Hospitals move laundry, meals and supplies in wheeled carts along corridors and through lifts, and porters are scarce. A specialist maker of hospital transport equipment, selling through regional dealers, needs a driverless transport robot that drives beneath a standing cart, lifts it, carries it and sets it down.

It works among patients and visitors, so it must detect people, warn them and stop in both directions of travel. Its outside is wiped daily with disinfectant. Dealers' fitters service it on site with ordinary hand tools. One person must be able to set a cart down when the lifting drive has failed.

Each cart carries a 13.56 MHz tag under its middle, and magnets in the floor mark the routes. Existing chargers have two floor plates in line with the vehicle's path.

| Need | Target or limit |
|---|---|
| Yearly volume | 80 |
| Payload | 500 kg, centred, centre of gravity up to 1.0 m above the floor |
| Cart tunnel | 650 mm wide, 370 mm high; sideways error up to 15 mm at either end |
| Lift | castors at least 50 mm off the floor, within 10 s |
| Speed, straight and level | 1.5 m/s |
| Loaded, from rest | 5 % ramp; square 10 mm step |
| Loaded stop, full speed, level dry floor | within 1.5 m |
| Length; mass | at most 2,200 mm; 400 kg |
| Tightest turn, empty | swept radius at most 1.8 m |
| Work between charges; recharge | at least 4 h; at most 2.5 h |
| Charger | 24 V, 40 A; plates 80 mm apart, 185 mm left of the path's centre line, tops 14 mm above the floor |
| Safety | ISO 3691-4 |

# The design

**What the tunnel and the load demand**

I make the vehicle 606 mm wide and 336 mm high when lowered. That leaves 22 mm a side and 34 mm overhead. A 90 mm stroke then lifts the cart by 336 + 90 − 370 = 56 mm.

The vehicle is specified at 340 kg, so 840 kg rolls when loaded. Taking 1.5 % rolling resistance, a 5 % ramp needs 840 × 9.81 × 0.065 = 536 N, or 54 N m at a 100 mm wheel radius. The lift carries 500 kg plus a hood and carrier estimated at 66 kg, which is 5.55 kN.

**Three wheels, one of them driven and steered**

Two driven wheels amidships with castors at each end would turn more tightly. They would also need suspension, or a 10 mm step would lift the drive off the floor. Three wheels always bear, so I use one steered drive wheel in front and two load wheels behind, on a 1,130 mm wheelbase and 520 mm track.

With the wheel steered to 90°, the vehicle pivots about the middle of the load axle and its front corner sweeps 1.58 m. The price is tipping. At the load's centre the support is only 260 × 548.5 / 1,130 = 126 mm wide each side. With the cart lifted, the combined centre of gravity is near 0.71 m, and it tips at 9.81 × 0.126 / 0.71 = 1.7 m/s². Loaded bends are therefore held to 0.3 m/s.

The front overhang is 439 mm. At the foot of a 5 % ramp the floor rises 22 mm under the nose, so 30 mm of ground clearance leaves 8 mm.

**Lifting from beside the battery**

The 205 mm battery stands in the middle, its top 43 mm lower than the undersides of the lowered lifting rails. A scissor above it with 600 mm arms, folded to 40 mm between pins, starts at 3.8° and needs 5.55 / tan 3.8° = 83 kN. Four corner screws avoid that force, but need a drive to keep them level.

I use two cross shafts instead, each with two 90 mm levers swinging ±30°: 2 × 90 × sin 30° = 90 mm. One ball screw pulls two cranks on the rear shaft at the same 90 mm radius, set square to the levers, so its pull stays near 5.55 kN over the whole stroke. A tie rod between 140 mm cranks turns the front shaft.

A screw of 5 mm lead needs 5,550 × 0.005 / 2π = 4.4 N m before losses. Through 15:1 that is about 0.36 N m with losses, against the servo's 0.8. At 16 mm/s the stroke takes 5.6 s.

The rails are 80 × 40 × 4 mm tube. If the cart bears only at the rail ends, 1,226 N acts 342 mm beyond the front rollers. That gives at most 419 N m, and on the 7,430 mm³ left at a post hole, 56 MPa.

Four posts in acetal blocks guide the hood and take the braking force. At 1.5 m/s², 566 kg pushes with 850 N. Should a single post take it all, 117 mm from the block's middle, its 20 mm spigot sees about 127 MPa; it is S355.

**A hood that closes over the works**

The whole hood rises, so no slot opens in the top. Its side edge still laps the fixed shells by 7 mm when raised. It clears them by 4 mm all round and never rests on them. Hood and shells are 304 stainless, for the disinfectant. Two polyurethane strips carry the cart.

**Drive and steering**

A 2.4 N m motor through 28:1 at 94 % gives 63 N m against the ramp's 54, and 1.5 m/s at 4,000 rpm. The hard case is pulling both load wheels over a square 10 mm step. The pull shifts some weight onto them, so they carry 4.2 kN, and 4.2 × 43.6 / 90 = 2.03 kN; with rolling resistance that is 209 N m against a peak of 220. It needs a floor grip of 0.51, and the drive wheel's own climb needs 0.50 at the step's edge.

The drive wheel bears 4.24 kN, within the gearbox's 600 kg. The one-sided fork cheek carries this load 44.5 mm off its middle. At its notched top, 120 × 15 mm of S355 sees 42 MPa in bending.

Turning the wheel at rest scrubs a 59 mm line of tread: 0.7 × 4,240 × 0.059 / 4 = 44 N m. The steering gives 60 N m continuously through a 30:1 head and a 132:22 gear pair.

Slip rings would have to pass 42 A phase currents and encoder signals. With ±110° of steering, the leads can instead wind and unwind on a flat pan above the slewing ring.

**Seeing, touching and stopping**

A laser scanner, an emergency stop and a foam bumper with a ribbon switch guard each end. The 4.5 N m motor brake gives 126 N m at the wheel, or 1.5 m/s². From full speed that takes 0.75 m, plus 0.45 m for an assumed 0.3 s reaction. The bumper has 98 mm of foam ahead of its switch, so touch alone protects only at creeping speed; above that the scanners must act first.

**Charging and finding the way**

Two sprung copper contacts hang 10 mm above the floor and ride up onto the 14 mm charger plates. The front one touches a 5 % ramp's crest by about 1 mm and yields. A contactor keeps them dead away from the charger. The tag reader looks up through a plastic window in the hood. The magnet sensor hangs below the steel floor in a stainless plate.

**Made eighty at a time**

Press tools don't suit this volume. Frame plates, levers, cranks and casings are laser cut, then rolled, bent or welded. Shafts, posts and hubs are turned, and the rails are sawn tube. Grooved pins place levers and cranks on their shafts before welding, because any error in timing would tilt the hood. Polyurethane treads are cast onto the rims, and bumper foam is poured round its steel plate and switch.

I buy motors, gearboxes, bearings, ball screw, battery, controllers, scanners and switches.

**Building and reaching it**

The frame is welded and coated, then gets its load wheels, electrics and battery. Screw drive and lever shafts drop in from above, and the tie rod slides in through the rear bulkhead. The steered drive is built on the bench and bolted in as one unit. The carrier is lowered into its guides, then shells, bumpers and hood follow.

For service the hood unscrews through the strips. With the reader bridge off, the battery lifts straight out. If the lift drive fails, a pendant plugged in at the front frees its brake for as long as its switch is held, and a long ball-ended hexagon key through a rear vent turns the screw 18 times. Socket and vent are some 1.5 m apart with a cart above, so a switch fixed at the front would take two people. The pendant's 4 m lead reaches round the cart, and one person holds the pendant in one hand and the key in the other. Both are to come in one bag with the vehicle, and aren't in the model yet. The load tries to drive the screw, so the key must be held against up to about 4 N m. For a new grip the pendant's switch is let go, and the brake holds the screw with 1.3 × 15 = 19.5 N m. The lift controller brakes its motor when off, but a dead one may not. A separate relay that closes without power must short the motor's windings, so that a slipped key lets the cart sink slowly; how slowly is to be tested. A flat battery needs a 24 V rescue pack.

**Check against the brief**

- Volume: met; the processes suit 80 a year.
- Payload: not fully shown. Rails, posts and fork are calculated, with loaded bends at 0.3 m/s. The rear lever shaft, which the screw bends with 5.55 kN, and its welds must still be worked out for strength and fatigue.
- Tunnel: met, 22 mm a side against 15.
- Lift: met, 56 mm in 5.6 s.
- Speed: met, 1.5 m/s.
- Ramp: met, 54 of 63 N m.
- Step: to be tested. The calculation gives 209 of 220 N m, or 215 at the estimated mass below, and needs a dry floor. The brief doesn't promise one here, so I must ask the buyer whether the step can be wet; if it can, the drive wheel needs a tread with more grip.
- Stop: 1.2 m calculated; to be tested. Only the drive wheel brakes, so a wet floor or a down ramp lengthens it. I set the scanners' fields to reach beyond the longest such stop measured, and cut the speed where they can't.
- Length: met, 1,975 mm.
- Mass: not yet shown. I specify 340 kg, but a piece-by-piece estimate gives 366 kg, only 34 kg under the limit and raising the drive torques by 3 %. To be weighed before release.
- Turn: met, 1.58 m.
- Work: 80 % of 2.4 kWh at about 340 W (185 W of rolling at 75 % efficiency, plus up to 94 W of electronics) gives 5.6 h; to be tested.
- Recharge: 80 Ah at 40 A, less about 4 A for the electronics, takes 2.2 h; to be tested.
- Charger: position met, contacts 80 mm apart and 185 mm left of centre. The ride onto the plates is to be tested, because the contacts' rims clear the plates' edges by only 0.8 mm. Tread wear alone can use that up and let the rims catch, so the contacts' heads must get a taller slope.
- Tags and magnets: reading to be tested.
- People: each end has a scanner, a bumper, two signal lamps and a sounder; detecting, warning and stopping are to be tested in both directions.
- Disinfectant: stainless outside; wiping to be tested on foam, strips and seals.
- Hand tools: met, with a long ball-ended hexagon key for the screw and a pin spanner for the load wheels' axles.
- Setting a cart down alone: missed. One person can hold the pendant and turn the key, but if the lift controller is dead, a slipped key lets the cart run down unbraked until the pendant is let go. The relay against this is still to be worked out.
- ISO 3691-4: missed at the flanks; the rest is to be tested. The lowering hood closes to 3 to 5 mm over lamps, stop buttons and rubbing strips, and no sensor watches the sides. It lowers only at rest, with both scanner fields clear and the sounders on, but a pinch hazard remains. A pressure-sensitive edge along the hood's whole lower rim must stop the lift and raise it again; making room for it may cost some of the 7 mm lap, and some of the 22 − 15 = 7 mm a side to spare in the tunnel.

**What comes next**

The model that follows has neither the edge, the relay nor the contacts' taller slope yet, and all four steps hold up its release:

1. Work out the rear lever shaft and its welds. Draw the contacts' taller slope and the hood's new rim, and try the rim on test fingers.
2. Choose the relay, and the signal that holds it open while the lift drive works. Fit it, then let go of the key under 500 kg.
3. Weigh the vehicle, measure loaded stops, wet and downhill, and set the fields.
4. With the relay in, have one person lower a full cart with pendant and key.

design.py (build123d, millimetres) builds the pieces and their assembly, and ends with product, the parts list, where each made piece names the folder of its shop programs. Its other words: bodies: what moves as one, the first standing still; joins: how the copies of a body hold; joints: a tree, each at 0 in the pose drawn; stops: copies that meet at the end of a range; loops: pins that close a linkage; couples: gears, screws, belts and cables; rolls: how it runs on the floor; springs: their two ends; order: each copy with the way it comes from, and how far; show: about six seconds of the product at work; along: threaded on before the wire is fixed; carries: the load of its use; yearly: how many are made in a year; spec: the ratings, loads, sizes and flows of such a product; drives: what moves each axis; tools: tool points with their payload; unit: two parts of one bought reducer or screw; harnesses: wires and cables with their ends, holds and runs, cut to length. Part 1 of 4:

FILE: design.py
"""Under-ride hospital cart carrier: a stainless-clad tricycle whose whole hood lifts the cart. The driven end is at +y."""
import math
from functools import cache

from build123d import *


# Vehicle. Heights on hood and carrier are those with the hood down; it stands raised.
LENGTH, WIDTH, HEIGHT, STROKE, CLEARANCE = 1975, 606, 336, 90, 30
WHEELBASE, FRONT_OVERHANG, TRACK = 1130, 439, 520
DRIVE_Y = LENGTH / 2 - FRONT_OVERHANG
AXLE_Y = DRIVE_Y - WHEELBASE
WHEEL_R, RIM_R = 100, 85
PAYLOAD_KG, MASS_KG = 500, 340
CLEAR = {3: 3.4, 4: 4.5, 5: 5.5, 6: 6.6, 8: 9, 10: 11}
PITCH = {3: 0.5, 4: 0.7, 5: 0.8, 6: 1, 8: 1.25, 10: 1.5, 12: 1.75, 16: 2, 20: 2.5}
BUTTON_HOLE = 22.3  # IEC 60947-5-1 panel hole
TIE_HOLE, TIE_SPAN = 9, 18  # pairs of holes for cable ties

# Fixed shells. An end's sizes are those of the front; the rear is turned half round.
CORNER_X, CORNER_Y = 210, 730
SHELL_R, SHELL_T, SHELL_Z0, SHELL_Z1 = 82, 1.5, 60, 322  # 4 clear of the hood all round, for the scatter of two weldments
SHELL_X, SHELL_Y = CORNER_X + SHELL_R, CORNER_Y + SHELL_R
SEAM_Y, SEAM_GAP = 180, 3
SLOT_Y, SLOT_Z0, SLOT_Z1 = 720, 138, 173
VENT_D, VENT_X = 11.5, [-232 + 25 * k for k in range(16)]  # too narrow for a finger
SCANNER_GAP, BRACKET_T = 100, 3
DISPLAY_X, DISPLAY_Z, DISPLAY_W, DISPLAY_H = 207, 116, 26, 36
LAMP_Z, LAMP_W, LAMP_H = 199, 28, 44
STOP_X, STOP_Z = 192, 205
ANTENNA_X, ANTENNA_Z = -182, 200
ISOLATOR_X, RELEASE_X, RESCUE_X, SERVICE_Z, KNOB_D = -175, -110, -65, 117, 30  # under the front scanner slot
SOUNDER_AT, SOUNDER_L = (-25, 785), 22  # it sounds down into the scanner slot
SHELL_SCREW_Y, SHELL_SCREW_Z = (-665, -330, 215, 610), 72
SPACER_Y, SPACER_Z = (SEAM_Y - 35, SEAM_Y + 35), 185  # behind the aprons
SHELL_SCREWS = [(y, SHELL_SCREW_Z) for y in SHELL_SCREW_Y] + [(y, SPACER_Z) for y in SPACER_Y]
RUB_Z0, RUB_Z1, RUB_END, WHEEL_GAP = 32, 58, 760, 96
RUB_SCREW_Z = (RUB_Z0 + RUB_Z1) / 2
LONG_RUB_Y, SHORT_RUB_Y = (-450, -165, 325, 705), (-718, -694)
WIPER_W, WIPER_T, WIPER_FINGERS, WIPER_X, WIPER_Z = 294, 2, 14, (-120, 0, 120), 35

# Bumpers
BUMPER_R, BUMPER_BACK, BUMPER_TOP, BUMPER_NOSE, BUMPER_PARTING, BUMPER_DRAFT = 125, 768, 98, 80, 43, 1.5
TONGUE_W, TONGUE_L, TONGUE_T, TONGUE_Y = 240, 116, 6, 823
BUMPER_BOLTS = [(x, 783) for x in (-90, 0, 90)]
BACKING_X, BACKING_R, BACKING_T, BACKING_H, BACKING_END = 259, 50, 3, 36, -13  # a steel band round the plate's edge
RIBBON_T, RIBBON_H, RIBBON_Z = 5, 30, (CLEARANCE + BUMPER_NOSE) / 2 - BUMPER_PARTING  # the switch lies on it at the nose's mid-height
RIBBON_SOCKET, RIBBON_MOUTH = (-BACKING_X - BACKING_T - RIBBON_T / 2, BACKING_END - 32, 0), (11.4, 7.5)

# Hood
HOOD_R, HOOD_T, HOOD_TOP, HOOD_EDGE = 87.5, 2, 330, 225
HOOD_X, HOOD_Y, HOOD_UNDER = CORNER_X + HOOD_R + HOOD_T, CORNER_Y + HOOD_R + HOOD_T, HOOD_TOP - HOOD_T
FLAP_TOP_X, FLAP_LOW_X, FLAP_Z = 156, 142, 172
APRON_T, APRON_TOP, APRON_LOW, APRON_TOP_Y, APRON_LOW_Y = 1.5, 262, 61, 507, 357
STRIP_W, STRIP_L, STRIP_SPAN, STRIP_PLATE_T = 100, 1500, 572, 2
STRIP_T, BAND_T = HEIGHT - HOOD_TOP - STRIP_PLATE_T, WIDTH / 2 - HOOD_X - APRON_T
STRIP_X, STRIP_SCREW_Y = (STRIP_SPAN - STRIP_W) / 2, (-600, -200, 200, 600)
CART_SWITCH, CART_SWITCH_HOLE = (-25, -170), 14  # on each strip
BAND_PLUG_D, BAND_PLUGS = 5, [(175 * k, 0) for k in range(-4, 5)]
CAP_Y, CAP_D, CAP_HOLE = 670, 40, 32
WINDOW_W, WINDOW_L = 120, 70
WINDOW_BOSS, WINDOW_FLANGE = (WINDOW_W - 0.6, WINDOW_L - 0.6, 3), (WINDOW_W + 20, WINDOW_L + 20, 5)
PANEL_X, PANEL_MOUTH_X, PANEL_DROP, PANEL_BUTTON_X = 118, 146, 52, 96
PANEL_HALF = PANEL_DROP * math.sqrt(0.5)
KEYPAD_BOLTS, CLINCH_HOLE = [(-68, 0), (68, 0)], 5.4  # the panel's plugs are worked through the keypad's opening

# Welded frame
FLOOR_T, FLOOR_Y, WALL_T, SILL_T, SILL_TOP = 10, 806, 8, 6, 82
FLOOR_X, DECK = SHELL_X - SILL_T, CLEARANCE + FLOOR_T
SIDE_X, SIDE_Y, SIDE_TOP, SIDE_T = 224, 685, 272, 10
SIDE_OUT = SIDE_X + SIDE_T
BULKHEAD_TOP, RIB_TOP = 230, 80
FRONT_WALL_Y, MIDDLE_WALL_Y, REAR_WALL_Y, RIB_Y = 213, -85, -SIDE_Y + WALL_T, (350, -385)  # their front faces
WELL_D, GUARD_T, GUARD_H = 384, 3, 150
GUARD_NOTCHES = [(90, 80, 90), (214, 12, 55)]  # bearing, angle and height left: under the scanner slot, and for the steering leads
ACCESS_D = 28  # for the lift's pins, their reamer and their key
STAY_X, STAY_Y, STAY_H, STAY_FOOT = 90, RIB_Y[0] - WALL_T, 180, 32
LEFT_TIES = [(-370 + 126 * k, 125) for k in range(9)]
HOOD_TIES = [(y, 160) for y in (-260, -115, 30)]
TRACTION_TIES, STEER_TIES = ([(y, z) for y in (-30, 60, 150)] for z in (70, 110))
LIFT_TIES, LIFT_MOTOR_TIES = [(y, 92) for y in (-330, -410, -490)], [(y, 145) for y in (-500, -400, -300)]
FLOOR_TIES = [(x, RIB_Y[1] - 25) for x in (70, 170)]  # the lift brake's lead passes under cranks and tie rod
SERVICE_TIES, SERVICE_WAYS = [(y, 66) for y in range(640, -321, -160)], [(-235, 78), (-420, 88)]
FAN_AT, FAN_PITCH, SPEAKER_AT, SPEAKER_PITCH = (-115, 178), 71.5, (0, 184), 56
RIB_TIE, FRONT_WALL_TIE, FRAME_EARTH, REAR_WAYS = (-70, RIB_TOP - 14), (70, 130), (-190, 200), [(52, 108), (75, 185)]
REAR_WALL_TIE = (200, 125)
DOWEL_TIGHT, DOWEL_FREE = 7.97, 8.03

# Load wheels
LOAD_W, BEARING_D, BEARING_BORE, BEARING_W = 45, 52, 25, 15  # 6205
HUB_X, BOSS_X, BOSS_D = (TRACK - LOAD_W) / 2, 214, 44
BEARING_GRIP = 0.014  # M7 seats
AXLE_L, AXLE_SEAT, AXLE_PIN_HOLES = 99, 64, [(-9, 0), (9, 0)]

# Steered drive, about the steering axis
STEER_RANGE, DRIVE_W, DRIVE_RATIO, STEER_HEAD_RATIO = 110, 65, 28, 30
MODULE, RING_TEETH, PINION_TEETH, BACKLASH = 2, 132, 22, 0.12
PINION_X = -MODULE * (RING_TEETH + PINION_TEETH) / 2
FORK_Z, RING_Z, SLEW_Z, SLEW_TOP, PLATE_Z, PLATE_T = 204, 214, 230, 257, 255, 15
HANGER_D, HANGER_SPIGOT, HANGER_SEAT, DOWEL_SLOT = 20, 14, 5, 11  # the spigots and the slewing ring's recess fix the gears' centres
SLEW_BORE, SLEW_RACE, SLEW_D, SLEW_H = 160, 208, 260, 24
RING_BORE, RING_SPIGOT = 150, SLEW_BORE - 0.06
FORK_R, NOSE_R, NOSE_W, CAM_R, SWITCH_ANGLE, STOP_ANGLE = 112, 158, 24, 148, 117, 126  # the switches trip at 112 degrees, the posts stop it at 117
CHEEK_X, CHEEK_T, CHEEK_W, CHEEK_BORE, CHEEK_NOTCH = 37, 15, 180, 70, 180
PAN_Z, PAN_T, PAN_SPACERS = 295, 5, [(-145, 95), (-145, -95), (55, -142), (138, -45)]  # the traction leads coil and uncoil on this pan
PAN_TIES, SMALL_TIE_HOLE, LOOP_OFF = [(100, 0), (172, -35)], 5, 9
MAST_Y, MAST_T, MAST_TOP, MAST_TIES = 53, 4, 324, [(-5, PAN_Z + PAN_T + LOOP_OFF), (31, 258)]
RIM_WEB, HUB_PILOT = 10, 40
HUB_FACE = RIM_WEB - DRIVE_W / 2 - CHEEK_X
STEER_PLATE_Z, PINION_Z, PINION_W, PINION_WASHER_T = FORK_Z - 10, 212, 20, 2
LEDGE_W, LEDGE_L, LEDGE_T = 32, 250, 20
LEDGE_X, LEDGE_BOLT_Y = SIDE_X - LEDGE_W / 2 - 2, 95
MOTOR_L, BRAKE_L, ENCODER_L = 78, 30, 22

# Lift
SHAFT_Y, SHAFT_Z, SHAFT_D, JOURNAL_D, SHAFT_HALF = (280, -500), 245, 40, 30, 268
LEVER_L, LEVER_ANGLE, LEVER_X, LEVER_T = 90, 30, 182, 20
CRANK_L, CRANK_T, BUSH_D, PIN_D, PIN_L = 140, 15, 18, 16, 16
PIN_WASHER, PIN_FLOAT = (13, 24, 2.5), (PIN_L - CRANK_T) / 2  # a washer under each shoulder keeps the links apart
ARM_HUB, HUB_PIN_D, HUB_PIN_L = 72, 6, 24  # pins place and time levers and cranks for welding
SCREW_X, BLOCK_W, BLOCK_H, NUT_BLOCK_L, HOUSING_L = 95, 80, 60, 40, 95
SWING_SIN, SWING_COS = math.sin(math.radians(LEVER_ANGLE)), math.cos(math.radians(LEVER_ANGLE))
NUT_Y, SCREW_Z = SHAFT_Y[1] + LEVER_L * SWING_SIN, SHAFT_Z - LEVER_L * SWING_COS
HOUSING_Y, PIVOT_Y, THRUST_SEAT, THRUST_D, THRUST_W = -425, -358, 8, 45, 25
LINK_GAP = PIN_WASHER[2] + PIN_FLOAT
CRANK_X = (SCREW_X - BLOCK_W / 2 - LINK_GAP - CRANK_T, SCREW_X + BLOCK_W / 2 + LINK_GAP)
HUB_PIN_X = [s * (LEVER_X + LEVER_T / 2) for s in (1, -1)] + [x + CRANK_T / 2 for x in CRANK_X[::-1]]
ROD_X, ROD_Z = CRANK_X[1] + CRANK_T + LINK_GAP, SHAFT_Z - CRANK_L * SWING_COS
ROD_Y = [y + CRANK_L * SWING_SIN for y in SHAFT_Y]
ROLLER_D, ROLLER_STUD, ROLLER_Y, ROLLER_Z = 35, 16, [y + LEVER_L * SWING_COS for y in SHAFT_Y], SHAFT_Z + LEVER_L * SWING_SIN
ECCENTRIC_D, ECCENTRIC_L, ECCENTRICITY = 20, 14, 1  # each stud is turned until its roller bears, and then locked
SCREW_LEAD, LIFT_HEAD_RATIO, SCREW_TAIL = 5, 15, 162
HAND_KEY, HAND_WAY = 8, (87, 163)  # a long ball-ended key winds the screw through a rear vent and the rear bulkhead
FLANGE_BOLT, FLANGE_T, FLANGE_WASHER = 42.5, 11, (13, 20, 4)
JOURNAL_R, COLLAR_Z = JOURNAL_D / 2 - 0.01, 27  # the bearings slide to the frame's width, and their collars are locked last
SERVO_W, SERVO_PILOT, GEARHEAD_L, GEARHEAD_SHAFT = 60, 40, 70, 37.5
GEARHEAD_D, KEY_W, KEYWAY_W, KEYWAY_TOP, BALL_NUT_D = 14, 5, 5.03, 9.3, 36
THRUST_NECK, COVER_NIP, COUPLING_Z, COUPLING_L, SCREW_END = 34, 0.1, 42, 34, 56
STEER_MOTOR_L, LIFT_MOTOR_L, LIFT_BRAKE_L, SERVO_ENCODER_L = 74, 90, 35, 18

# Carrier
RAIL_W, RAIL_H, RAIL_T, RAIL_L = 80, 40, 4, 1400
RAIL_X, RAIL_Z = STRIP_X - RAIL_W / 2, HOOD_UNDER - RAIL_H
CROSS_W, CROSS_H, CROSS_T, CROSS_Y = 40, 20, 3, (230, -230, -640)
CROSS_TIES = [(x, HOOD_UNDER - CROSS_H / 2) for x in (-90, 20, 130)]
RIVET_NUT_D, RIVET_NUT_L = 9, 16
BRIDGE_W, BRIDGE_T, BRIDGE_TIES, HOOD_EARTH = 110, 5, [(-178, 45), (-130, 20)], (-90, -35)  # it unscrews, and the battery lifts out
BRIDGE_TOP, TAB_X, TAB_Y, TAB_L, TAB_W = RAIL_Z + BRIDGE_T, 198, -38, 48, 34
TAB_BOLTS = [(-15, 9), (-15, -9)]
RAIL_TIES = [(y, RAIL_Z + (12 if y < 300 else 22)) for y in range(140, 700, 135)]
TRACK_X, TRACK_T, TRACK_W, TRACK_OFFSET, TRACK_SLOT, TRACK_PLAY = 205, 15, 80, 84, 55, 0.3
TRACK_Z = ROLLER_Z - STROKE - TRACK_PLAY / 2
GUIDE_X, GUIDE_Y, GUIDE_Z, GUIDE_H, GUIDE_W, GUIDE_L, GUIDE_BOLT = 254, (400, -320), 205, 50, 36, 76, 25
GUIDE_BOLTS, GUIDE_HOLE, GUIDE_WASHER = [(y, GUIDE_H / 2 - 5) for y in (GUIDE_BOLT, -GUIDE_BOLT)], 11, (8.4, 24, 2)  # the blocks shift 1.5 each way lengthwise
GUIDE_SCREWS = [(y + u, GUIDE_Z + v) for y in GUIDE_Y for u, v in GUIDE_BOLTS]
SHIM_T = GUIDE_X - GUIDE_W / 2 - SIDE_OUT  # nominal; picked from 0.5 to 4 so that each post runs in the middle of its bore
POST_D, POST_HEAD_D, POST_END, OVERRUN = 25, 32, 99, 2
POST_SPIGOT, POST_SPIGOT_L, GUIDE_BORE = 20, 60, 25.8
POST_SOCKET_D, POST_SOCKET_Z = 25, GUIDE_Z + GUIDE_H + OVERRUN  # the four sockets are reamed in one jig after welding, so the posts stand parallel
SOCKET_PIN_Z, SOCKET_PIN_L = 16, 30  # the pin lies across the vehicle, on the spigot's neutral axis in braking
POST_PIN_Z = GUIDE_Z - OVERRUN - 4 - STROKE
LIFT_SWITCH_Z, SWITCH_L = (107, 180), 65  # they give the encoder its reference, 8 and 9 before the ends

# Electrics
CONTACT_X, CONTACT_Y, CONTACT_Z, CONTACT_TRAVEL = -185, (-280, -360), 10, 8
CONTACT_HEAD, CONTACT_FLAT, CONTACT_RAMP, CONTACT_BLOCK = (50, 8), 14, 15, (44, 120, 50)
CONTACT_BORE, CONTACT_THREAD, CONTACT_WASHER_T = 12, 22, 4
CONTACT_MID, CONTACT_TOP = sum(CONTACT_Y) / 2, DECK + CONTACT_BLOCK[2]
SPRING_D, SPRING_WIRE, SPRING_FREE, SPRING_COILS = 18, 1.6, 28, 4
SPRING_L = DECK - CONTACT_Z - CONTACT_HEAD[1]
DOCK_AT, DOCK_Z = (20, -111), 20  # its face passes 6 over the coded magnet in the charger's plate
SENSOR_Y, SENSOR_NOSE, SENSOR_WINDOW, SENSOR_PLATE_T = -725, (220, 32, 12), (256, 74), 3  # it hangs below the steel, in a non-magnetic plate
TRAY_AT, TRAY_W, TRAY_L, TRAY_T, MOUNT_H = (-74, -534), 212, 272, 2, 15
TRAY_TOP = DECK + MOUNT_H + TRAY_T
BOARD_AT, BOARD_W, BOARD_L, BOARD_T, STANDOFF_H = (-74, -464), 200, 110, 1.6, 12
BOARD_Z = DECK + MOUNT_H + STANDOFF_H
BOARD_HOLES = [(x, y) for x in (-95, -32, 32, 95) for y in (-50, 50)]
EAR_T, STUD_SPAN, STUD_H, STUD_L, BAR_PITCH, BAR_T, LUG_T = 3, 56, 55, 14, 64, 3, 1.5
POWER_X, POWER_Y = [-120 + k * BAR_PITCH for k in range(3)], (-180, -180 - STUD_SPAN - BAR_PITCH)
BATTERY_AT, BATTERY_SIZE, BATTERY_POLE_Y = (-20, 60), (290, 270, 205), -50
PHASE_STUDS, PHASE_Z = [(x, 32) for x in (4, 32, 60)], 50
ISOLATOR_Y, BATTERY_FOOT = 780, 138

X, Y, Z = (1, 0, 0), (0, 1, 0), (0, 0, 1)
LEFT, BACK, DOWN = (-1, 0, 0), (0, -1, 0), (0, 0, -1)
SIDES, CENTRE, CUT = (1, -1), [(0, 0)], Mode.SUBTRACT


def polar(r, angle):
    return (r * math.cos(math.radians(angle)), r * math.sin(math.radians(angle)))


def bolt_circle(d, count, start=0):
    return [polar(d / 2, start + 360 * k / count) for k in range(count)]


def corners(w, l, at=(0, 0)):
    return [(at[0] + a * w / 2, at[1] + b * l / 2) for a in SIDES for b in SIDES]


def tie_holes(places, across=(0, 1)):
    return [(u + s * across[0] * TIE_SPAN / 2, v + s * across[1] * TIE_SPAN / 2) for u, v in places for s in SIDES]


def facing(at, way, x_dir=None):
    """A place whose z points along way."""
    return Plane(at, x_dir=x_dir or (Y if abs(way[0]) == 1 else X), z_dir=way).location


def on(place, points, z=0, flip=False):
    return [place * Pos(u, v, z) * Rot(180 * flip, 0, 0) for u, v in points]


def each(places, points, z=0, flip=False):
    return [p for place in places for p in on(place, points, z, flip)]


def plan_of(places):
    return [(p.position.X, p.position.Y) for p in places]


# Bolt patterns
INNER_BOLTS, OUTER_BOLTS = bolt_circle(184, 6, 30), bolt_circle(236, 8, 22.5)
HUB_BOLTS, CASE_BOLTS, MOTOR_BOLTS = bolt_circle(66, 6), bolt_circle(104, 6), corners(100, 100)
SERVO_BOLTS, GEARHEAD_BOLTS, LIFT_HEAD_BOLTS, BALL_NUT_BOLTS = bolt_circle(70, 4, 45), bolt_circle(52, 4, 45), corners(70, 40), bolt_circle(47, 4, 45)
PLATE_BOLTS, PLATE_DOWELS = corners(2 * LEDGE_X, 2 * LEDGE_BOLT_Y), [(s * LEDGE_X, 0) for s in SIDES]
HANGERS = [(PINION_X - 14, s * 50) for s in SIDES]
STOP_POSTS, STEER_SWITCHES = [polar(CAM_R, s * STOP_ANGLE) for s in SIDES], [polar(CAM_R, s * SWITCH_ANGLE) for s in (*SIDES, 0)]
COVER_BOLTS, SENSOR_PLATE_BOLTS = corners(62, 42), corners(320, 50)
SCANNER_BOLTS, SCANNER_FOOT = [(-36, 60), (36, 60)], [(-66, -30), (-66, 5)]
CONTACT_BOLTS, TRAY_MOUNTS = [(-12, 0), (12, 0)], [(x, y) for x in (-92, 92) for y in (6, 110)] + [(0, -118)]
ROOF_TIES = [(-110, 740), (60, 740)]

# Bought units in cases: body, fixing holes, and sockets as (plug, middle of the mouth, way out)
PLUGS = {"SB50": (35.5, 16, 15), "XT60": (15.5, 8.2, 8), "XT30": (10.2, 5.2, 6), "JST XH 2": (7.3, 5.7, 5), "MR60": (19, 8, 8), "SMA": (8, 8, 4),
         **{f"Micro-Fit 2x{n}": (3 * n + 0.9, 6.9, 6) for n in range(2, 13)}}
SWITCHGEAR_EARS = [(0, s * 46) for s in SIDES]
UNITS = {
    "Battery": (BATTERY_SIZE, corners(316, 120), {"bus": ("Micro-Fit 2x2", (-5, -139, 125), BACK)}),
    "Traction controller": ((160, 100, 45), corners(174, 84), {"supply": ("SB50", (85, 0, 20), X), "motor": ("Micro-Fit 2x4", (-30, 10, 49), Z), "bus": ("Micro-Fit 2x3", (-60, 20, 49), Z)}),
    "Steering controller": ((110, 66, 32), corners(122, 50), {"supply": ("XT60", (40, 0, 36), Z), "motor": ("MR60", (12, 0, 36), Z), "feedback": ("Micro-Fit 2x4", (-16, 0, 36), Z), "bus": ("Micro-Fit 2x3", (-42, 0, 36), Z)}),
    "Distributor": ((50, 200, 50), [(0, s * 106) for s in SIDES], {"traction": ("SB50", (30, 78, 22), X), "steering": ("XT60", (30, 44, 22), X), "lift": ("XT60", (30, 18, 22), X), "logic": ("XT60", (0, -28, 54), Z),
                                                                   "rescue": ("XT30", (-15, -104, 42), BACK)}),
    "Converter": ((50, 84, 32), [(0, s * 48) for s in SIDES], {"in": ("XT60", (0, 22, 36), Z), "out": ("Micro-Fit 2x3", (0, -22, 36), Z)}),
    "Computer": ((96, 100, 50), corners(76, 112), {"io": ("Micro-Fit 2x6", (10, 30, 54), Z), "radio": ("SMA", (-32, 30, 54), Z)}),
    "Safety controller": ((68, 100, 70), [(0, s * 56) for s in SIDES], {"io": ("Micro-Fit 2x12", (-10, 40, 74), Z), "outputs": ("Micro-Fit 2x12", (12, 20, 74), Z),
                                                                        "encoder": ("Micro-Fit 2x4", (-22, 19, 74), Z), "steering": ("Micro-Fit 2x5", (-22, 2, 74), Z)}),
    "Gyro": ((40, 40, 20), [(s * 26, 0) for s in SIDES], {"bus": ("Micro-Fit 2x2", (0, 0, 24), Z)}),
    "Magnet sensor": ((228, 40, 26), [(s * 120, 0) for s in SIDES], {"bus": ("Micro-Fit 2x2", (52, 0, 30), Z)}),
    "Tag reader": ((100, 60, 30), [(s * 56, 0) for s in SIDES], {"bus": ("Micro-Fit 2x2", (-30, -34, 18), BACK)}),
    "Precharge resistor": ((50, 16, 16), [(s * 31, 0) for s in SIDES], {}),
    "Main fuse": ((44, 80, 50), SWITCHGEAR_EARS, {}),
    "Isolator": ((50, 80, 50), SWITCHGEAR_EARS, {"auxiliary": ("JST XH 2", (-29, 0, 25), LEFT)}),
    "Contactor": ((50, 80, 50), SWITCHGEAR_EARS, {"coil": ("Micro-Fit 2x2", (0, 0, 70), Z)}),
}
UNITS["Lift controller"] = UNITS["Steering controller"]
KEYPAD_SOCKET, RELEASE_SOCKET, RESCUE_SOCKET = ("Micro-Fit 2x2", (0, 0, -26), DOWN), ("Micro-Fit 2x2", (0, 0, -32), DOWN), ("XT30", (0, 0, -32), DOWN)
SWITCHGEAR_STUDS = [(0, s * STUD_SPAN / 2) for s in SIDES]
DISTRIBUTOR_STUDS = [(0, STUD_SPAN + BAR_PITCH / 2), (0, 45), (0, -55), (0, -STUD_SPAN - BAR_PITCH / 2)]  # drive plus, minus twice, logic plus
BATTERY_POLES = [(x - BATTERY_AT[0], BATTERY_POLE_Y - BATTERY_AT[1]) for x in (POWER_X[0], POWER_X[2])]

# Places of the sub-assemblies
RAISED = Pos(0, 0, STROKE)
ENDS = [Rot(0, 0, 0), Rot(0, 0, 180)]
STRIPS = [RAISED * end * Pos(STRIP_X, 0) for end in ENDS]
STRIP_SCREWS = [(0, y) for y in STRIP_SCREW_Y]
TABS = [RAISED * Pos(0, TAB_Y) * end * Pos(TAB_X, 0) for end in ENDS]
TONGUE = Pos(0, TONGUE_Y, BUMPER_PARTING)
STEERING = Pos(0, DRIVE_Y, 0)
CHEEK = facing((CHEEK_X, DRIVE_Y, WHEEL_R), X)
TRACTION_MOTOR = CHEEK * Pos(0, 0, CHEEK_T)
DRIVE_WHEEL = facing((-DRIVE_W / 2, DRIVE_Y, WHEEL_R), X)
STEER_HEAD = STEERING * Pos(PINION_X, 0, STEER_PLATE_Z)
STEER_MOTOR = STEER_HEAD * Pos(0, 0, -GEARHEAD_L)
HOUSING = facing((SCREW_X, HOUSING_Y, SCREW_Z), Y)
NUT_BLOCK = facing((SCREW_X, NUT_Y - NUT_BLOCK_L / 2, SCREW_Z), Y)
LIFT_HEAD = facing((SCREW_X, HOUSING_Y + HOUSING_L, SCREW_Z), BACK)
LIFT_MOTOR = LIFT_HEAD * Pos(0, 0, -GEARHEAD_L)
HUBS = [facing((s * HUB_X, AXLE_Y, WHEEL_R), (s, 0, 0)) for s in SIDES]
FLANGES = [facing((s * SIDE_OUT, y, SHAFT_Z), (s, 0, 0)) for y in SHAFT_Y for s in SIDES]
ROLLERS = [facing((s * (LEVER_X + LEVER_T), y, ROLLER_Z), (s, 0, 0)) * Rot(0, 0, s * LEVER_ANGLE) for y in ROLLER_Y for s in SIDES]
GUIDES = [Pos(s * GUIDE_X, y, 0) for y in GUIDE_Y for s in SIDES]
SCANNERS = [end * Pos(CORNER_X, CORNER_Y + 20, DECK) for end in ENDS]
LAMPS = [end * Pos(s * CORNER_X, CORNER_Y, LAMP_Z) * Rot(0, 0, -45 * s) * facing((0, SHELL_R + SHELL_T, 0), Y) for end in ENDS for s in SIDES]
STOPS = [facing((STOP_X, s * (SHELL_Y + SHELL_T), STOP_Z), (0, s, 0)) for s in SIDES]
ANTENNA = facing((ANTENNA_X, SHELL_Y + SHELL_T, ANTENNA_Z), Y)
SERVICE = [facing((x, SHELL_Y + SHELL_T, SERVICE_Z), Y) for x in (RELEASE_X, RESCUE_X)]
SOUNDERS = each(ENDS, [SOUNDER_AT], SLOT_Z1, flip=True)
PANEL = RAISED * Pos(0, HOOD_Y - HOOD_T - PANEL_DROP / 2, HOOD_UNDER - PANEL_DROP / 2) * Rot(-45, 0, 0)
PANEL_BUTTONS = on(PANEL, [(s * PANEL_BUTTON_X, 0) for s in SIDES])
CONTACTS = [Pos(CONTACT_X, y, 0) for y in CONTACT_Y]
FAN, SPEAKER = (facing((x, REAR_WALL_Y, z), Y) for x, z in (FAN_AT, SPEAKER_AT))
SWITCHES = [*on(STEERING, STEER_SWITCHES[:2], RING_Z + 2),
            *[facing((-GUIDE_X + POST_D / 2 + 2, GUIDE_Y[1], z), X) for z in LIFT_SWITCH_Z],
            *on(STEERING, STEER_SWITCHES[2:], RING_Z + 2)]  # the last sees the wheel within 5 degrees of straight ahead
CART_SENSORS = each(STRIPS[::-1], [CART_SWITCH], HEIGHT - 2, flip=True)
DOCK_SWITCH = Pos(*DOCK_AT, DOCK_Z)
STEER_NUT_Z, LIFT_NUT_Z, CART_NUT_Z = PLATE_Z + PLATE_T - RING_Z - 2, GUIDE_X - POST_D / 2 - 2 - SIDE_X, HEIGHT - 2 - RAIL_Z
SWITCH_NUT_Z = [STEER_NUT_Z] * 2 + [LIFT_NUT_Z] * 2 + [STEER_NUT_Z] + [CART_NUT_Z] * 2 + [DECK - DOCK_Z]
PLACE = {
    "Battery": [Pos(*BATTERY_AT, DECK)],
    "Traction controller": [Pos(-60, 282, DECK)],
    "Steering controller": [facing((-95, FRONT_WALL_Y, 178), Y)],
    "Lift controller": [Pos(140, -641, DECK)],
    "Distributor": [Pos(POWER_X[2], sum(POWER_Y) / 2, DECK)],
    "Converter": [Pos(-182, -160, DECK)],
    "Computer": [Pos(-130, -598, TRAY_TOP)],
    "Safety controller": [Pos(-20, -598, TRAY_TOP)],
    "Gyro": [Pos(SCREW_X, -560, DECK)],
    "Magnet sensor": [Pos(0, SENSOR_Y, CLEARANCE)],
    "Tag reader": [RAISED * Pos(0, 0, BRIDGE_TOP)],
    "Main fuse": [Pos(POWER_X[0], POWER_Y[0], DECK)],
    "Isolator": [Pos(ISOLATOR_X, ISOLATOR_Y, DECK) * Rot(0, 0, 90)],
    "Contactor": [Pos(POWER_X[1], y, DECK) for y in POWER_Y[::-1]] + [Pos(POWER_X[0], POWER_Y[1], DECK)],  # two for the drives, one for charging
    "Precharge resistor": [Pos(POWER_X[1], -110, DECK)],
}
FLOOR_UNITS = ["Traction controller", "Lift controller", "Distributor", "Converter", "Gyro", "Main fuse", "Isolator", "Contactor", "Precharge resistor"]
TRAY_UNITS = ["Computer", "Safety controller"]


def fixings(*names):
    return [p for name in names for place in PLACE[name] for p in on(place, UNITS[name][1], EAR_T)]


# Features
def disc(d, z0, z1, at=CENTRE, mode=Mode.ADD, plane=Plane.XY):
    with Locations(*[plane.location * Pos(u, v, (z0 + z1) / 2) for u, v in at]):
        Cylinder(d / 2, abs(z1 - z0), mode=mode)


def holes(d, z0, z1, at=CENTRE, plane=Plane.XY):
    disc(d, z0, z1, at, CUT, plane)


def countersinks(size, z, at):
    """Seats for ISO 10642 heads in the face at z."""
    depth = (2.24 * size - CLEAR[size]) / 2
    with Locations(*[(u, v, z - depth / 2) for u, v in at]):
        Cone(CLEAR[size] / 2, 1.12 * size, depth, mode=CUT)


def block(x0, x1, y0, y1, z0, z1, mode=Mode.ADD):
    with Locations(((x0 + x1) / 2, (y0 + y1) / 2, (z0 + z1) / 2)):
        Box(abs(x1 - x0), abs(y1 - y0), abs(z1 - z0), mode=mode)


def slab(w, l, r, z0, z1, at=CENTRE, mode=Mode.ADD, plane=Plane.XY):
    with BuildSketch(plane.offset(z0)) as outline:
        with Locations(*at):
            RectangleRounded(w, l, r)
    extrude(outline.sketch, amount=z1 - z0, dir=plane.z_dir, mode=mode)


def prism(points, z0, z1, mode=Mode.ADD, plane=Plane.XY):
    """An outline through (u, v) or (u, v, corner radius), extruded."""
    with BuildSketch(plane.offset(z0)) as outline:
        Polygon(*[p[:2] for p in points], align=None)
        for p in points:
            if len(p) == 3:
                fillet(outline.vertices().sort_by_distance((*p[:2], 0))[0], p[2])
    extrude(outline.sketch, amount=z1 - z0, dir=plane.z_dir, mode=mode)


def both_halves(points):
    return [*points, *[(-p[0], *p[1:]) for p in reversed(points)]]


def hexagon(across, z0, z1, mode=Mode.ADD):
    with BuildSketch(Plane.XY.offset(z0)) as outline:
        RegularPolygon(across / 2, 6, major_radius=False)
    extrude(outline.sketch, amount=z1 - z0, mode=mode)


def turned(profile, mode=Mode.ADD):
    """A section of (radius, z), revolved about z."""
    with BuildSketch(Plane.XZ) as section:
        Polygon(*profile, align=None)
    revolve(section.sketch.faces(), Axis.Z, mode=mode)


def sleeve(bore, d, length, edge=0.5):
    a, b = bore / 2, d / 2
    return [(a + edge, 0), (b - edge, 0), (b, edge), (b, length - edge), (b - edge, length), (a + edge, length), (a, length - edge), (a, edge)]


def arm(hub_d, tip_d, length, t):
    """A lever along x between two rounds."""
    lean = math.degrees(math.acos((hub_d - tip_d) / 2 / length))
    (a, b), (c, d) = polar(hub_d / 2, lean), polar(tip_d / 2, lean)
    with BuildSketch() as outline:
        with BuildLine():
            ThreePointArc((a, b), (-hub_d / 2, 0), (a, -b))
            Line((a, -b), (length + c, -d))
            ThreePointArc((length + c, -d), (length + tip_d / 2, 0), (length + c, d))
            Line((length + c, d), (a, b))
        make_face()
    extrude(outline.sketch, amount=t, dir=Z)


def body_plan(r, z0, z1, mode=Mode.ADD):
    """The vehicle's plan, with corners of radius r."""
    slab(2 * (CORNER_X + r), 2 * (CORNER_Y + r), r, z0, z1, mode=mode)


def involute_teeth(teeth, z0, z1):
    """A 20 degree spur gear with a tooth on +x."""
    pitch = MODULE * teeth / 2
    base, root, tip = pitch * math.cos(math.radians(20)), pitch - 1.25 * MODULE, pitch + MODULE
    unwound = lambda r: math.tan(math.acos(base / r)) - math.acos(base / r)
    half = lambda r: math.degrees((math.pi * MODULE / 2 - BACKLASH) / 2 / pitch + unwound(pitch) - unwound(max(r, base)))
    foot, step, edges = max(base, root), 360 / teeth, []
    for k in range(teeth):
        spot = lambda r, s: polar(r, k * step + s * half(r))
        for s in SIDES:
            edges.append(Edge.make_three_point_arc(spot(foot, s), spot((foot + tip) / 2, s), spot(tip, s)))
            if foot > root:
                edges.append(Edge.make_line(spot(root, s), spot(foot, s)))
        edges += [Edge.make_line(spot(tip, -1), spot(tip, 1)), Edge.make_line(spot(root, 1), polar(root, (k + 1) * step - half(root)))]
    extrude(Face(Wire.combine(edges)[0]).moved(Pos(0, 0, z0)), amount=z1 - z0, dir=Z)


# Frame
def make_floor_plate():
    with BuildPart() as part:
        prism(both_halves([(250, -FLOOR_Y + 12), (250, -CORNER_Y, 6), (FLOOR_X, -CORNER_Y), (FLOOR_X, AXLE_Y - WHEEL_GAP),
                           (SIDE_OUT, AXLE_Y - WHEEL_GAP, 6), (SIDE_OUT, AXLE_Y + WHEEL_GAP, 6), (FLOOR_X, AXLE_Y + WHEEL_GAP),
                           (FLOOR_X, CORNER_Y), (250, CORNER_Y, 6), (250, FLOOR_Y - 12), (225, FLOOR_Y)]) + [(-225, -FLOOR_Y), (225, -FLOOR_Y)], 0, FLOOR_T)
        holes(WELL_D, 0, FLOOR_T, [(0, DRIVE_Y)])
        holes(SPRING_D + 12, 0, FLOOR_T, plan_of(CONTACTS))
        holes(12, 0, FLOOR_T, [DOCK_AT])
        slab(*SENSOR_WINDOW, 6, 0, FLOOR_T, [(0, SENSOR_Y)], CUT)
        holes(5, 0, FLOOR_T, plan_of(each(PLACE["Magnet sensor"], SENSOR_PLATE_BOLTS)))
        holes(5, 0, FLOOR_T, plan_of(fixings(*FLOOR_UNITS) + on(Pos(*TRAY_AT), TRAY_MOUNTS) + on(Pos(CONTACT_X, CONTACT_MID), CONTACT_BOLTS) + each(SCANNERS, SCANNER_FOOT)))
        holes(8, 0, FLOOR_T, plan_of(fixings("Battery")))
        holes(CLEAR[6], 0, FLOOR_T, [(x, s * y) for x, y in BUMPER_BOLTS for s in SIDES])
        with Locations(Rot(180, 0, 0)):
            countersinks(6, 0, [(x, s * y) for x, y in BUMPER_BOLTS for s in SIDES])
        for s in SIDES:
            holes(4, s * (FLOOR_Y - 11), s * FLOOR_Y, [(x, WIPER_Z - CLEARANCE) for x in WIPER_X], Plane.XZ)
            holes(3.3, s * (FLOOR_Y - 13), s * FLOOR_Y, [(x, WIPER_Z - CLEARANCE) for x in WIPER_X], Plane.XZ)
    return part.part


def side_plate(ties, left):
    notches = [p for y in SHAFT_Y for p in ((y + 23, SIDE_TOP, 3), (y + 23, SHAFT_Z - 24, 20), (y - 23, SHAFT_Z - 24, 20), (y - 23, SIDE_TOP, 3))]
    with BuildPart() as part:
        prism([(-SIDE_Y, DECK), (SIDE_Y, DECK), (SIDE_Y, SIDE_TOP, 8), *notches, (-SIDE_Y, SIDE_TOP, 8)], 0, SIDE_T)
        holes(BOSS_D + 0.3, 0, SIDE_T, [(AXLE_Y, WHEEL_R)])
        holes(12, 0, SIDE_T, [(y + s * FLANGE_BOLT, SHAFT_Z) for y in SHAFT_Y for s in SIDES])
        holes(8, 0, SIDE_T, GUIDE_SCREWS)
        holes(5, 0, SIDE_T, [(y, SPACER_Z) for y in SPACER_Y])
        holes(TIE_HOLE, 0, SIDE_T, tie_holes(ties))
        holes(ACCESS_D, 0, SIDE_T, [(y, SCREW_Z) for y in (PIVOT_Y, NUT_Y)])
        if left:
            holes(12, 0, SIDE_T, [(GUIDE_Y[1], z) for z in LIFT_SWITCH_Z])
            holes(5, 0, SIDE_T, [FRAME_EARTH])
            slab(44, 36, 10, 0, SIDE_T, SERVICE_WAYS, CUT)
        else:
            holes(ACCESS_D, 0, SIDE_T, [(y, ROD_Z) for y in ROD_Y])
    return part.part


def make_left_side_plate():
    return side_plate(LEFT_TIES + HOOD_TIES + SERVICE_TIES, True)


def make_right_side_plate():
    return side_plate(TRACTION_TIES + STEER_TIES + LIFT_TIES + LIFT_MOTOR_TIES, False)


def bulkhead():
    """A cross wall with a cable notch on the left, and one for cables and tie rod on the right."""
    prism([(-SIDE_X, DECK), (SIDE_X, DECK), (SIDE_X, 52), (125, 52, 10), (125, 200, 10), (SIDE_X, 200), (SIDE_X, BULKHEAD_TOP),
           (-SIDE_X, BULKHEAD_TOP), (-SIDE_X, 190), (-180, 190, 10), (-180, 95, 10), (-SIDE_X, 95)], 0, WALL_T)


def make_front_bulkhead():
    with BuildPart() as part:
        bulkhead()
        holes(5, 0, WALL_T, [(p.position.X, p.position.Z) for p in fixings("Steering controller")])
        holes(TIE_HOLE, 0, WALL_T, tie_holes([FRONT_WALL_TIE], (1, 0)))
    return part.part


def make_middle_bulkhead():
    with BuildPart() as part:
        bulkhead()
        slab(120, 70, 10, 0, WALL_T, [(-55, 165)], CUT)  # for the battery's plug
    return part.part


def make_rear_bulkhead():
    with BuildPart() as part:
        block(-SIDE_X, SIDE_X, DECK, BULKHEAD_TOP, 0, WALL_T)
        holes(76, 0, WALL_T, [FAN_AT])
        holes(56, 0, WALL_T, [SPEAKER_AT])
        holes(4, 0, WALL_T, corners(FAN_PITCH, FAN_PITCH, FAN_AT) + corners(SPEAKER_PITCH, SPEAKER_PITCH, SPEAKER_AT))
        slab(50, 44, 10, 0, WALL_T, REAR_WAYS, CUT)  # cable ways
        slab(26, 40, 8, 0, WALL_T, [HAND_WAY], CUT)
        holes(TIE_HOLE, 0, WALL_T, tie_holes([REAR_WALL_TIE], (1, 0)))
        slab(26, 52, 6, 0, WALL_T, [(ROD_X + CRANK_T / 2, ROD_Z)], CUT)  # the tie rod goes in here
    return part.part


def make_cross_rib():
    with BuildPart() as part:
        block(-SIDE_X, SIDE_X, DECK, RIB_TOP, 0, WALL_T)
        holes(TIE_HOLE, 0, WALL_T, [RIB_TIE])
    return part.part


def make_wheel_housing():
    with BuildPart() as part:
        disc(WELL_D + 2 * GUARD_T, 0, GUARD_H)
        holes(WELL_D, 0, GUARD_H)
        for bearing, angle, height in GUARD_NOTCHES:
            prism([(0, 0), polar(WELL_D, bearing - angle / 2), polar(WELL_D, bearing + angle / 2)], height, GUARD_H, CUT)
    return part.part


def make_sill():
    arch = [(AXLE_Y - WHEEL_GAP, CLEARANCE), (AXLE_Y - WHEEL_GAP, SHELL_Z0, 6), (AXLE_Y + WHEEL_GAP, SHELL_Z0, 6), (AXLE_Y + WHEEL_GAP, CLEARANCE)]
    with BuildPart() as part:
        prism([(-CORNER_Y, CLEARANCE), *arch, (CORNER_Y, CLEARANCE), (CORNER_Y, SILL_TOP, 6), (-CORNER_Y, SILL_TOP, 6)], 0, SILL_T)
        holes(5, 0, SILL_T, [(y, SHELL_SCREW_Z) for y in SHELL_SCREW_Y] + [(y, RUB_SCREW_Z) for y in LONG_RUB_Y + SHORT_RUB_Y])
    return part.part


def make_ledge():
    with BuildPart() as part:
        block(SIDE_X - LEDGE_X - LEDGE_W - 2, SIDE_X - LEDGE_X, -LEDGE_L / 2, LEDGE_L / 2, 0, LEDGE_T)
        holes(10, 0, LEDGE_T, [(0, s * LEDGE_BOLT_Y) for s in SIDES])
        holes(DOWEL_TIGHT, 0, LEDGE_T)
    return part.part


def make_pivot_cheek():
    back, high = RIB_Y[1] - PIVOT_Y, SCREW_Z - DECK
    with BuildPart() as part:
        prism([(back, -high), (110, -high), (110, 15 - high), (18, 24, 20), (back, 24, 20)], 0, CRANK_T)
        holes(BUSH_D, 0, CRANK_T)
    return part.part


def make_cable_stay():
    with BuildPart() as part:
        prism([(0, 0, 2 * MAST_T), (STAY_H, 0), (STAY_H, MAST_T), (MAST_T, MAST_T, MAST_T), (MAST_T, STAY_FOOT), (0, STAY_FOOT)], -20, 20, plane=Plane.YZ)
        fillet(part.edges().filter_by(Axis.Z).group_by(Axis.Y)[-1], 6)
        holes(TIE_HOLE, 0, MAST_T, tie_holes([(0, STAY_H - 20)], (1, 0)))
    return part.part


def make_axle_boss():
    length, collar, r = HUB_X - BOSS_X, SIDE_X - BOSS_X, BEARING_BORE / 2
    with BuildPart() as part:
        turned([(r + 0.5, 0), (29, 0), (30, 1), (30, collar), (BOSS_D / 2, collar), (BOSS_D / 2, length - 4), (BOSS_D / 2 - 1, length - 3),
                (16, length - 3), (16, length), (r + 0.5, length), (r, length - 0.5), (r, 0.5)])
    return part.part


# Load wheels
def make_wheel_hub():
    seat = (BEARING_D - BEARING_GRIP) / 2
    with BuildPart() as part:
        turned([(seat + 0.5, 0), (RIM_R - 1, 0), (RIM_R, 1), (RIM_R, LOAD_W - 1), (RIM_R - 1, LOAD_W), (seat + 0.5, LOAD_W), (seat, LOAD_W - 0.5),
                (seat, LOAD_W - BEARING_W), (seat - 3, LOAD_W - BEARING_W), (seat - 3, BEARING_W), (seat, BEARING_W), (seat, 0.5)])
    return part.part


def tyre(width):
    with BuildPart() as part:
        turned([(RIM_R, 0), (WHEEL_R - 3, 0), (WHEEL_R, 3), (WHEEL_R, width - 3), (WHEEL_R - 3, width), (RIM_R, width)])
    return part.part


def make_load_tyre():
    return tyre(LOAD_W)


def make_bearing_spacer():
    with BuildPart() as part:
        turned(sleeve(BEARING_BORE + 0.4, 32, LOAD_W - 2 * BEARING_W))
    return part.part


def make_stub_axle():
    r = BEARING_BORE / 2 - 0.01
    with BuildPart() as part:
        turned([(0, -AXLE_L), (8, -AXLE_L), (10, 2 - AXLE_L), (10, -AXLE_SEAT), (r - 1, -AXLE_SEAT), (r, 1 - AXLE_SEAT), (r, 0), (16, 0), (16, 5), (15, 6), (0, 6)])
        holes(4, 2, 6, AXLE_PIN_HOLES)  # for a pin spanner
        with Locations(*[(x, y, 1.4) for x, y in AXLE_PIN_HOLES]):
            Cone(0, 2, 1.2, mode=CUT)
    return part.part

# Steered drive
def make_drive_plate():
    with BuildPart() as part:
        prism(both_halves([(100, -160, 20), (SIDE_X - 1, -LEDGE_L / 2, 8), (SIDE_X - 1, LEDGE_L / 2, 8), (100, 160, 20)]), 0, PLATE_T)
        holes(SLEW_BORE, 0, PLATE_T)
        holes(SLEW_D, 0, SLEW_TOP - PLATE_Z)
        holes(HANGER_SPIGOT, 0, HANGER_SEAT, HANGERS + STOP_POSTS)
        holes(CLEAR[8], 0, PLATE_T, OUTER_BOLTS + HANGERS + STOP_POSTS)
        holes(CLEAR[10], 0, PLATE_T, PLATE_BOLTS)
        holes(DOWEL_FREE, 0, PLATE_T, PLATE_DOWELS[:1])
        with BuildSketch(), Locations(PLATE_DOWELS[1]):
            SlotOverall(DOWEL_SLOT, DOWEL_FREE)
        extrude(amount=PLATE_T, mode=CUT)
        holes(12, 0, PLATE_T, STEER_SWITCHES)
        holes(5, 0, PLATE_T, PAN_SPACERS)
    return part.part


def make_fork_top():
    t = RING_Z - FORK_Z
    with BuildPart() as part:
        disc(2 * FORK_R, 0, t)
        slab(NOSE_R, NOSE_W, 3, 0, t, [(NOSE_R / 2, 0)])  # works the steering switches and meets the stop posts
        holes(RING_BORE, 0, t)
        holes(CLEAR[8], 0, t, INNER_BOLTS)
    return part.part


def make_fork_cheek():
    top, notch = FORK_Z - WHEEL_R, CHEEK_NOTCH - WHEEL_R
    with BuildPart() as part:
        prism(both_halves([(66, -68, 12), (CHEEK_W / 2, 50, 40), (CHEEK_W / 2, top), (30, top), (30, notch, 8)]), 0, CHEEK_T)
        holes(CHEEK_BORE, 0, CHEEK_T)
        holes(CLEAR[8], 0, CHEEK_T, CASE_BOLTS)
        countersinks(8, CHEEK_T, CASE_BOLTS)
        holes(8, 0, CHEEK_T, MOTOR_BOLTS)
    return part.part


def make_cable_mast():
    with BuildPart() as part:
        prism([(CHEEK_X - 12, FORK_Z - 12), (CHEEK_X, FORK_Z - 12), (CHEEK_X, FORK_Z), (CHEEK_X + 10, FORK_Z), (CHEEK_X + 10, 278, 15), (12, MAST_TOP, 10),
               (-18, MAST_TOP, 6), (-18, 292, 6), (10, 262, 10)], 0, MAST_T)
        holes(SMALL_TIE_HOLE, 0, MAST_T, tie_holes(MAST_TIES[:1]) + tie_holes(MAST_TIES[1:], (1, 0)))
    return part.part


def make_cable_pan():
    with BuildPart() as part:
        prism([(-165, -150, 20), (-120, -210, 20), (120, -210, 20), (190, -120, 20), (190, -20, 6), (130, -20, 6), (130, 14, 6), (20, 14), (20, 115, 15), (-165, 115, 15)], 0, PAN_T)
        holes(SLEW_BORE, 0, PAN_T)
        holes(SMALL_TIE_HOLE, 0, PAN_T, tie_holes(PAN_TIES, (1, 0)))
        holes(CLEAR[5], 0, PAN_T, PAN_SPACERS)
        countersinks(5, PAN_T, PAN_SPACERS)
    return part.part


def make_ring_gear():
    t = SLEW_Z - RING_Z
    with BuildPart() as part:
        involute_teeth(RING_TEETH, 0, t)
        turned([(0, t), (RING_SPIGOT / 2, t), (RING_SPIGOT / 2, t + 2.5), (RING_SPIGOT / 2 - 0.5, t + 3), (0, t + 3)])
        holes(RING_BORE, 0, t + 3)
        holes(CLEAR[8], 0, t, INNER_BOLTS)
    return part.part


def make_pinion():
    with BuildPart() as part:
        involute_teeth(PINION_TEETH, 0, PINION_W)
        holes(GEARHEAD_D, 0, PINION_W)
        block(0, KEYWAY_TOP, -KEYWAY_W / 2, KEYWAY_W / 2, 0, PINION_W, CUT)  # DIN 6885 keyway
    return part.part


def make_steering_plate():
    t = FORK_Z - STEER_PLATE_Z
    with BuildPart() as part:
        prism([(-35, -66, 10), (5, -66, 10), (34, -30, 10), (34, 30, 10), (5, 66, 10), (-35, 66, 10)], 0, t)
        holes(SERVO_PILOT, 0, t)
        holes(CLEAR[5], 0, t, GEARHEAD_BOLTS)
        holes(CLEAR[8], 0, t, [(x - PINION_X, y) for x, y in HANGERS])
        holes(HANGER_SPIGOT, t - HANGER_SEAT, t, [(x - PINION_X, y) for x, y in HANGERS])
    return part.part


def make_steering_post():
    length, r, spigot, reach = PLATE_Z - FORK_Z, HANGER_D / 2, HANGER_SPIGOT / 2 - 0.015, HANGER_SEAT - 1
    end = [(0, -reach), (spigot - 0.5, -reach), (spigot, 0.5 - reach), (spigot, 0), (r - 0.5, 0), (r, 0.5)]
    with BuildPart() as part:
        turned([*end, *[(a, length - z) for a, z in end[::-1]]])
        for face, way in ((-reach, 1), (length + reach, -1)):
            holes(8, face, face + way * 18)
            holes(6.8, face, face + way * 21)
    return part.part


def make_drive_rim():
    r = HUB_PILOT / 2
    with BuildPart() as part:
        turned([(r + 0.5, 0), (RIM_R - 1, 0), (RIM_R, 1), (RIM_R, DRIVE_W - 1), (RIM_R - 1, DRIVE_W), (74, DRIVE_W), (73, DRIVE_W - 1), (73, RIM_WEB),
                (r + 0.5, RIM_WEB), (r, RIM_WEB - 0.5), (r, 0.5)])
        holes(CLEAR[8], 0, RIM_WEB, HUB_BOLTS)
    return part.part


def make_drive_tyre():
    return tyre(DRIVE_W)


def make_pinion_washer():
    return make_ring(CLEAR[5], 24, PINION_WASHER_T)


def make_hub_gear_case():
    with BuildPart() as part:
        turned([(28, -49), (64, -49), (68, -45), (68, 0), (CHEEK_BORE / 2 - 0.02, 0), (CHEEK_BORE / 2 - 0.02, 5), (14, 5), (14, -25), (28, -25)])
        holes(8, -14, 0, CASE_BOLTS)
    return part.part


def make_hub_gear_output():
    with BuildPart() as part:
        disc(HUB_PILOT - 0.04, HUB_FACE - 6, HUB_FACE)
        disc(90, HUB_FACE, -49.1)
        disc(55.9, -49.1, -25.1)
        holes(8, HUB_FACE, -49.1, HUB_BOLTS)
    return part.part


def keyed_shaft(d, z0, z1, mode=Mode.ADD):
    """A shaft end with its parallel key on +x, or the bore that takes it."""
    disc(d, z0, z1, mode=mode)
    key = KEY_W if d > 12 else 3  # DIN 6885
    block(0, d / 2 + 0.4 * key, -key / 2, key / 2, z0, z1, mode)


def make_hub_gear_input():
    with BuildPart() as part:
        disc(27.9, -24.9, 5)
        keyed_shaft(14, -20, 5, CUT)
    return part.part


def make_traction_stator():
    with BuildPart() as part:
        slab(120, 120, 10, 0, 10)
        disc(CHEEK_BORE - 0.04, -3, 0)
        disc(110, 10, MOTOR_L)
        for z in range(20, MOTOR_L - 4, 10):
            disc(118, z, z + 4)  # cooling ribs
        block(-18, 18, 50, 66, 10, 44)  # lead outlet
        holes(66, 8, MOTOR_L - 8)
        holes(20, -3, MOTOR_L)
        holes(CLEAR[8], 0, 10, MOTOR_BOLTS)
    return part.part


def make_traction_rotor():
    with BuildPart() as part:
        disc(65, 8.1, MOTOR_L - 8.1)
        disc(19.9, -10, MOTOR_L + BRAKE_L)
        disc(9.9, 0, MOTOR_L + BRAKE_L + 15)
        keyed_shaft(14, -CHEEK_T - 19, -10)
    return part.part


def can(d, length, bore, depth):
    with BuildPart() as part:
        disc(d, 0, length)
        chamfer(part.edges().sort_by(Axis.Z)[-1], 2)
        holes(bore, 0, depth)
    return part.part


def make_traction_brake():
    return can(84, BRAKE_L, 20, BRAKE_L)


def make_traction_encoder():
    return can(50, ENCODER_L, 21, 17)


def gearhead():
    """The case of a size 60 planetary head, output face at z = 0."""
    disc(58, -GEARHEAD_L, 0)
    disc(SERVO_PILOT - 0.04, 0, 3)
    slab(SERVO_W, SERVO_W, 4, -GEARHEAD_L, 14 - GEARHEAD_L)
    holes(17, -10, 3)
    holes(36, -38, -10)
    holes(26, -GEARHEAD_L, -38)
    holes(50, -GEARHEAD_L, 3 - GEARHEAD_L)
    holes(5, -GEARHEAD_L, 14 - GEARHEAD_L, SERVO_BOLTS)


def make_steering_gear_case():
    with BuildPart() as part:
        gearhead()
        holes(5, -12, 0, GEARHEAD_BOLTS)
    return part.part


def make_lift_gear_case():
    with BuildPart() as part:
        slab(BLOCK_W, BLOCK_H, 2, -8, 0)
        gearhead()
        holes(CLEAR[5], -8, 0, LIFT_HEAD_BOLTS)
    return part.part


def make_gear_output():
    with BuildPart() as part:
        disc(35.9, -37.9, -10.1)
        disc(16.9, -11, PINION_Z - STEER_PLATE_Z)
        keyed_shaft(GEARHEAD_D - 0.02, PINION_Z - STEER_PLATE_Z, GEARHEAD_SHAFT)
        holes(5, GEARHEAD_SHAFT - 13, GEARHEAD_SHAFT)
    return part.part


def make_gear_input():
    with BuildPart() as part:
        disc(25.9, 4 - GEARHEAD_L, -38.5)
        keyed_shaft(14, 4 - GEARHEAD_L, -41, CUT)
    return part.part


def make_servo_stator(length):
    with BuildPart() as part:
        slab(SERVO_W, SERVO_W, 4, -length, 0)
        slab(16, 16, 4, -length, -8, corners(55, 55), CUT)
        disc(49.96, 0, 2.5)
        holes(32, 6 - length, -6)
        holes(15, -length, 2.5)
        holes(CLEAR[5], -8, 0, SERVO_BOLTS)
    return part.part


def make_servo_rotor(length, tail):
    with BuildPart() as part:
        disc(31, 6.1 - length, -6.1)
        disc(14.9, -length - tail, 3.5)
        keyed_shaft(14, 3.5, 28)
    return part.part


def make_servo_encoder():
    return can(54, SERVO_ENCODER_L, 16, 12)


def make_lift_brake():
    return can(56, LIFT_BRAKE_L, 15, LIFT_BRAKE_L)


def make_slewing_inner_ring():
    with BuildPart() as part:
        disc(SLEW_RACE - 0.1, 0, SLEW_H)
        disc(SLEW_RACE + 8, 9, 17)  # the row of balls
        holes(SLEW_BORE, 0, SLEW_H)
        holes(8, 0, SLEW_H, INNER_BOLTS)
    return part.part


def make_slewing_outer_ring():
    top = SLEW_TOP - SLEW_Z
    with BuildPart() as part:
        disc(SLEW_D - 0.06, top - SLEW_H, top)
        holes(SLEW_RACE, 0, top)
        holes(SLEW_RACE + 8.1, 8.95, 17)
        holes(8, 0, top, OUTER_BOLTS)
    return part.part


# Lift
def make_lift_shaft():
    r, shoulder, floor = JOURNAL_R, SIDE_OUT - 2, ARM_HUB / 2 - HUB_PIN_L - 1
    half = [(r - 1, SHAFT_HALF), (r, SHAFT_HALF - 1), (r, shoulder), (SHAFT_D / 2 - 1, shoulder), (SHAFT_D / 2, shoulder - 1)]
    with BuildPart() as part:
        turned([(0, -SHAFT_HALF), *[(r, -z) for r, z in half], *half[::-1], (0, SHAFT_HALF)])
        holes(HUB_PIN_D, floor, SHAFT_D, [(0, x) for x in HUB_PIN_X], Plane.YZ)  # one shaft serves front and rear
        with Locations(*[facing((floor - 0.9, 0, x), X) for x in HUB_PIN_X]):
            Cone(0, HUB_PIN_D / 2, 1.8, mode=CUT)
    return part.part


def make_lever():
    with BuildPart() as part:
        arm(ARM_HUB, 44, LEVER_L - ECCENTRICITY, LEVER_T)
        holes(SHAFT_D + 0.4, 0, LEVER_T)
        holes(ECCENTRIC_D, 0, LEVER_T, [(LEVER_L - ECCENTRICITY, 0)])
        holes(HUB_PIN_D, -ARM_HUB, 0, [(0, LEVER_T / 2)], Plane.XZ)
    return part.part


def make_crank():
    with BuildPart() as part:
        arm(ARM_HUB, 38, CRANK_L, CRANK_T)
        holes(SHAFT_D + 0.4, 0, CRANK_T)
        holes(HUB_PIN_D, -ARM_HUB, 0, [(0, CRANK_T / 2)], Plane.YZ)
        holes(BUSH_D, 0, CRANK_T, [(LEVER_L, 0)])
        holes(12, 0, CRANK_T, [(CRANK_L, 0)])
    return part.part


def make_tie_rod():
    eyes = [(0, 0), (SHAFT_Y[0] - SHAFT_Y[1], 0)]
    with BuildPart() as part:
        block(0, eyes[1][0], -15, 15, 0, CRANK_T)
        disc(42, 0, CRANK_T, eyes)
        holes(BUSH_D, 0, CRANK_T, eyes)
    return part.part


def make_nut_block():
    with BuildPart() as part:
        block(-BLOCK_W / 2, BLOCK_W / 2, -BLOCK_H / 2, BLOCK_H / 2, 0, NUT_BLOCK_L)
        holes(BALL_NUT_D, 0, NUT_BLOCK_L)
        chamfer(part.edges().filter_by(GeomType.CIRCLE).sort_by(Axis.Z)[0], 0.5)
        holes(6, 0, 12, BALL_NUT_BOLTS)
        holes(5, 0, 15, BALL_NUT_BOLTS)
        holes(12, -BLOCK_W / 2, BLOCK_W / 2, [(0, NUT_BLOCK_L / 2)], Plane.YZ)
    return part.part
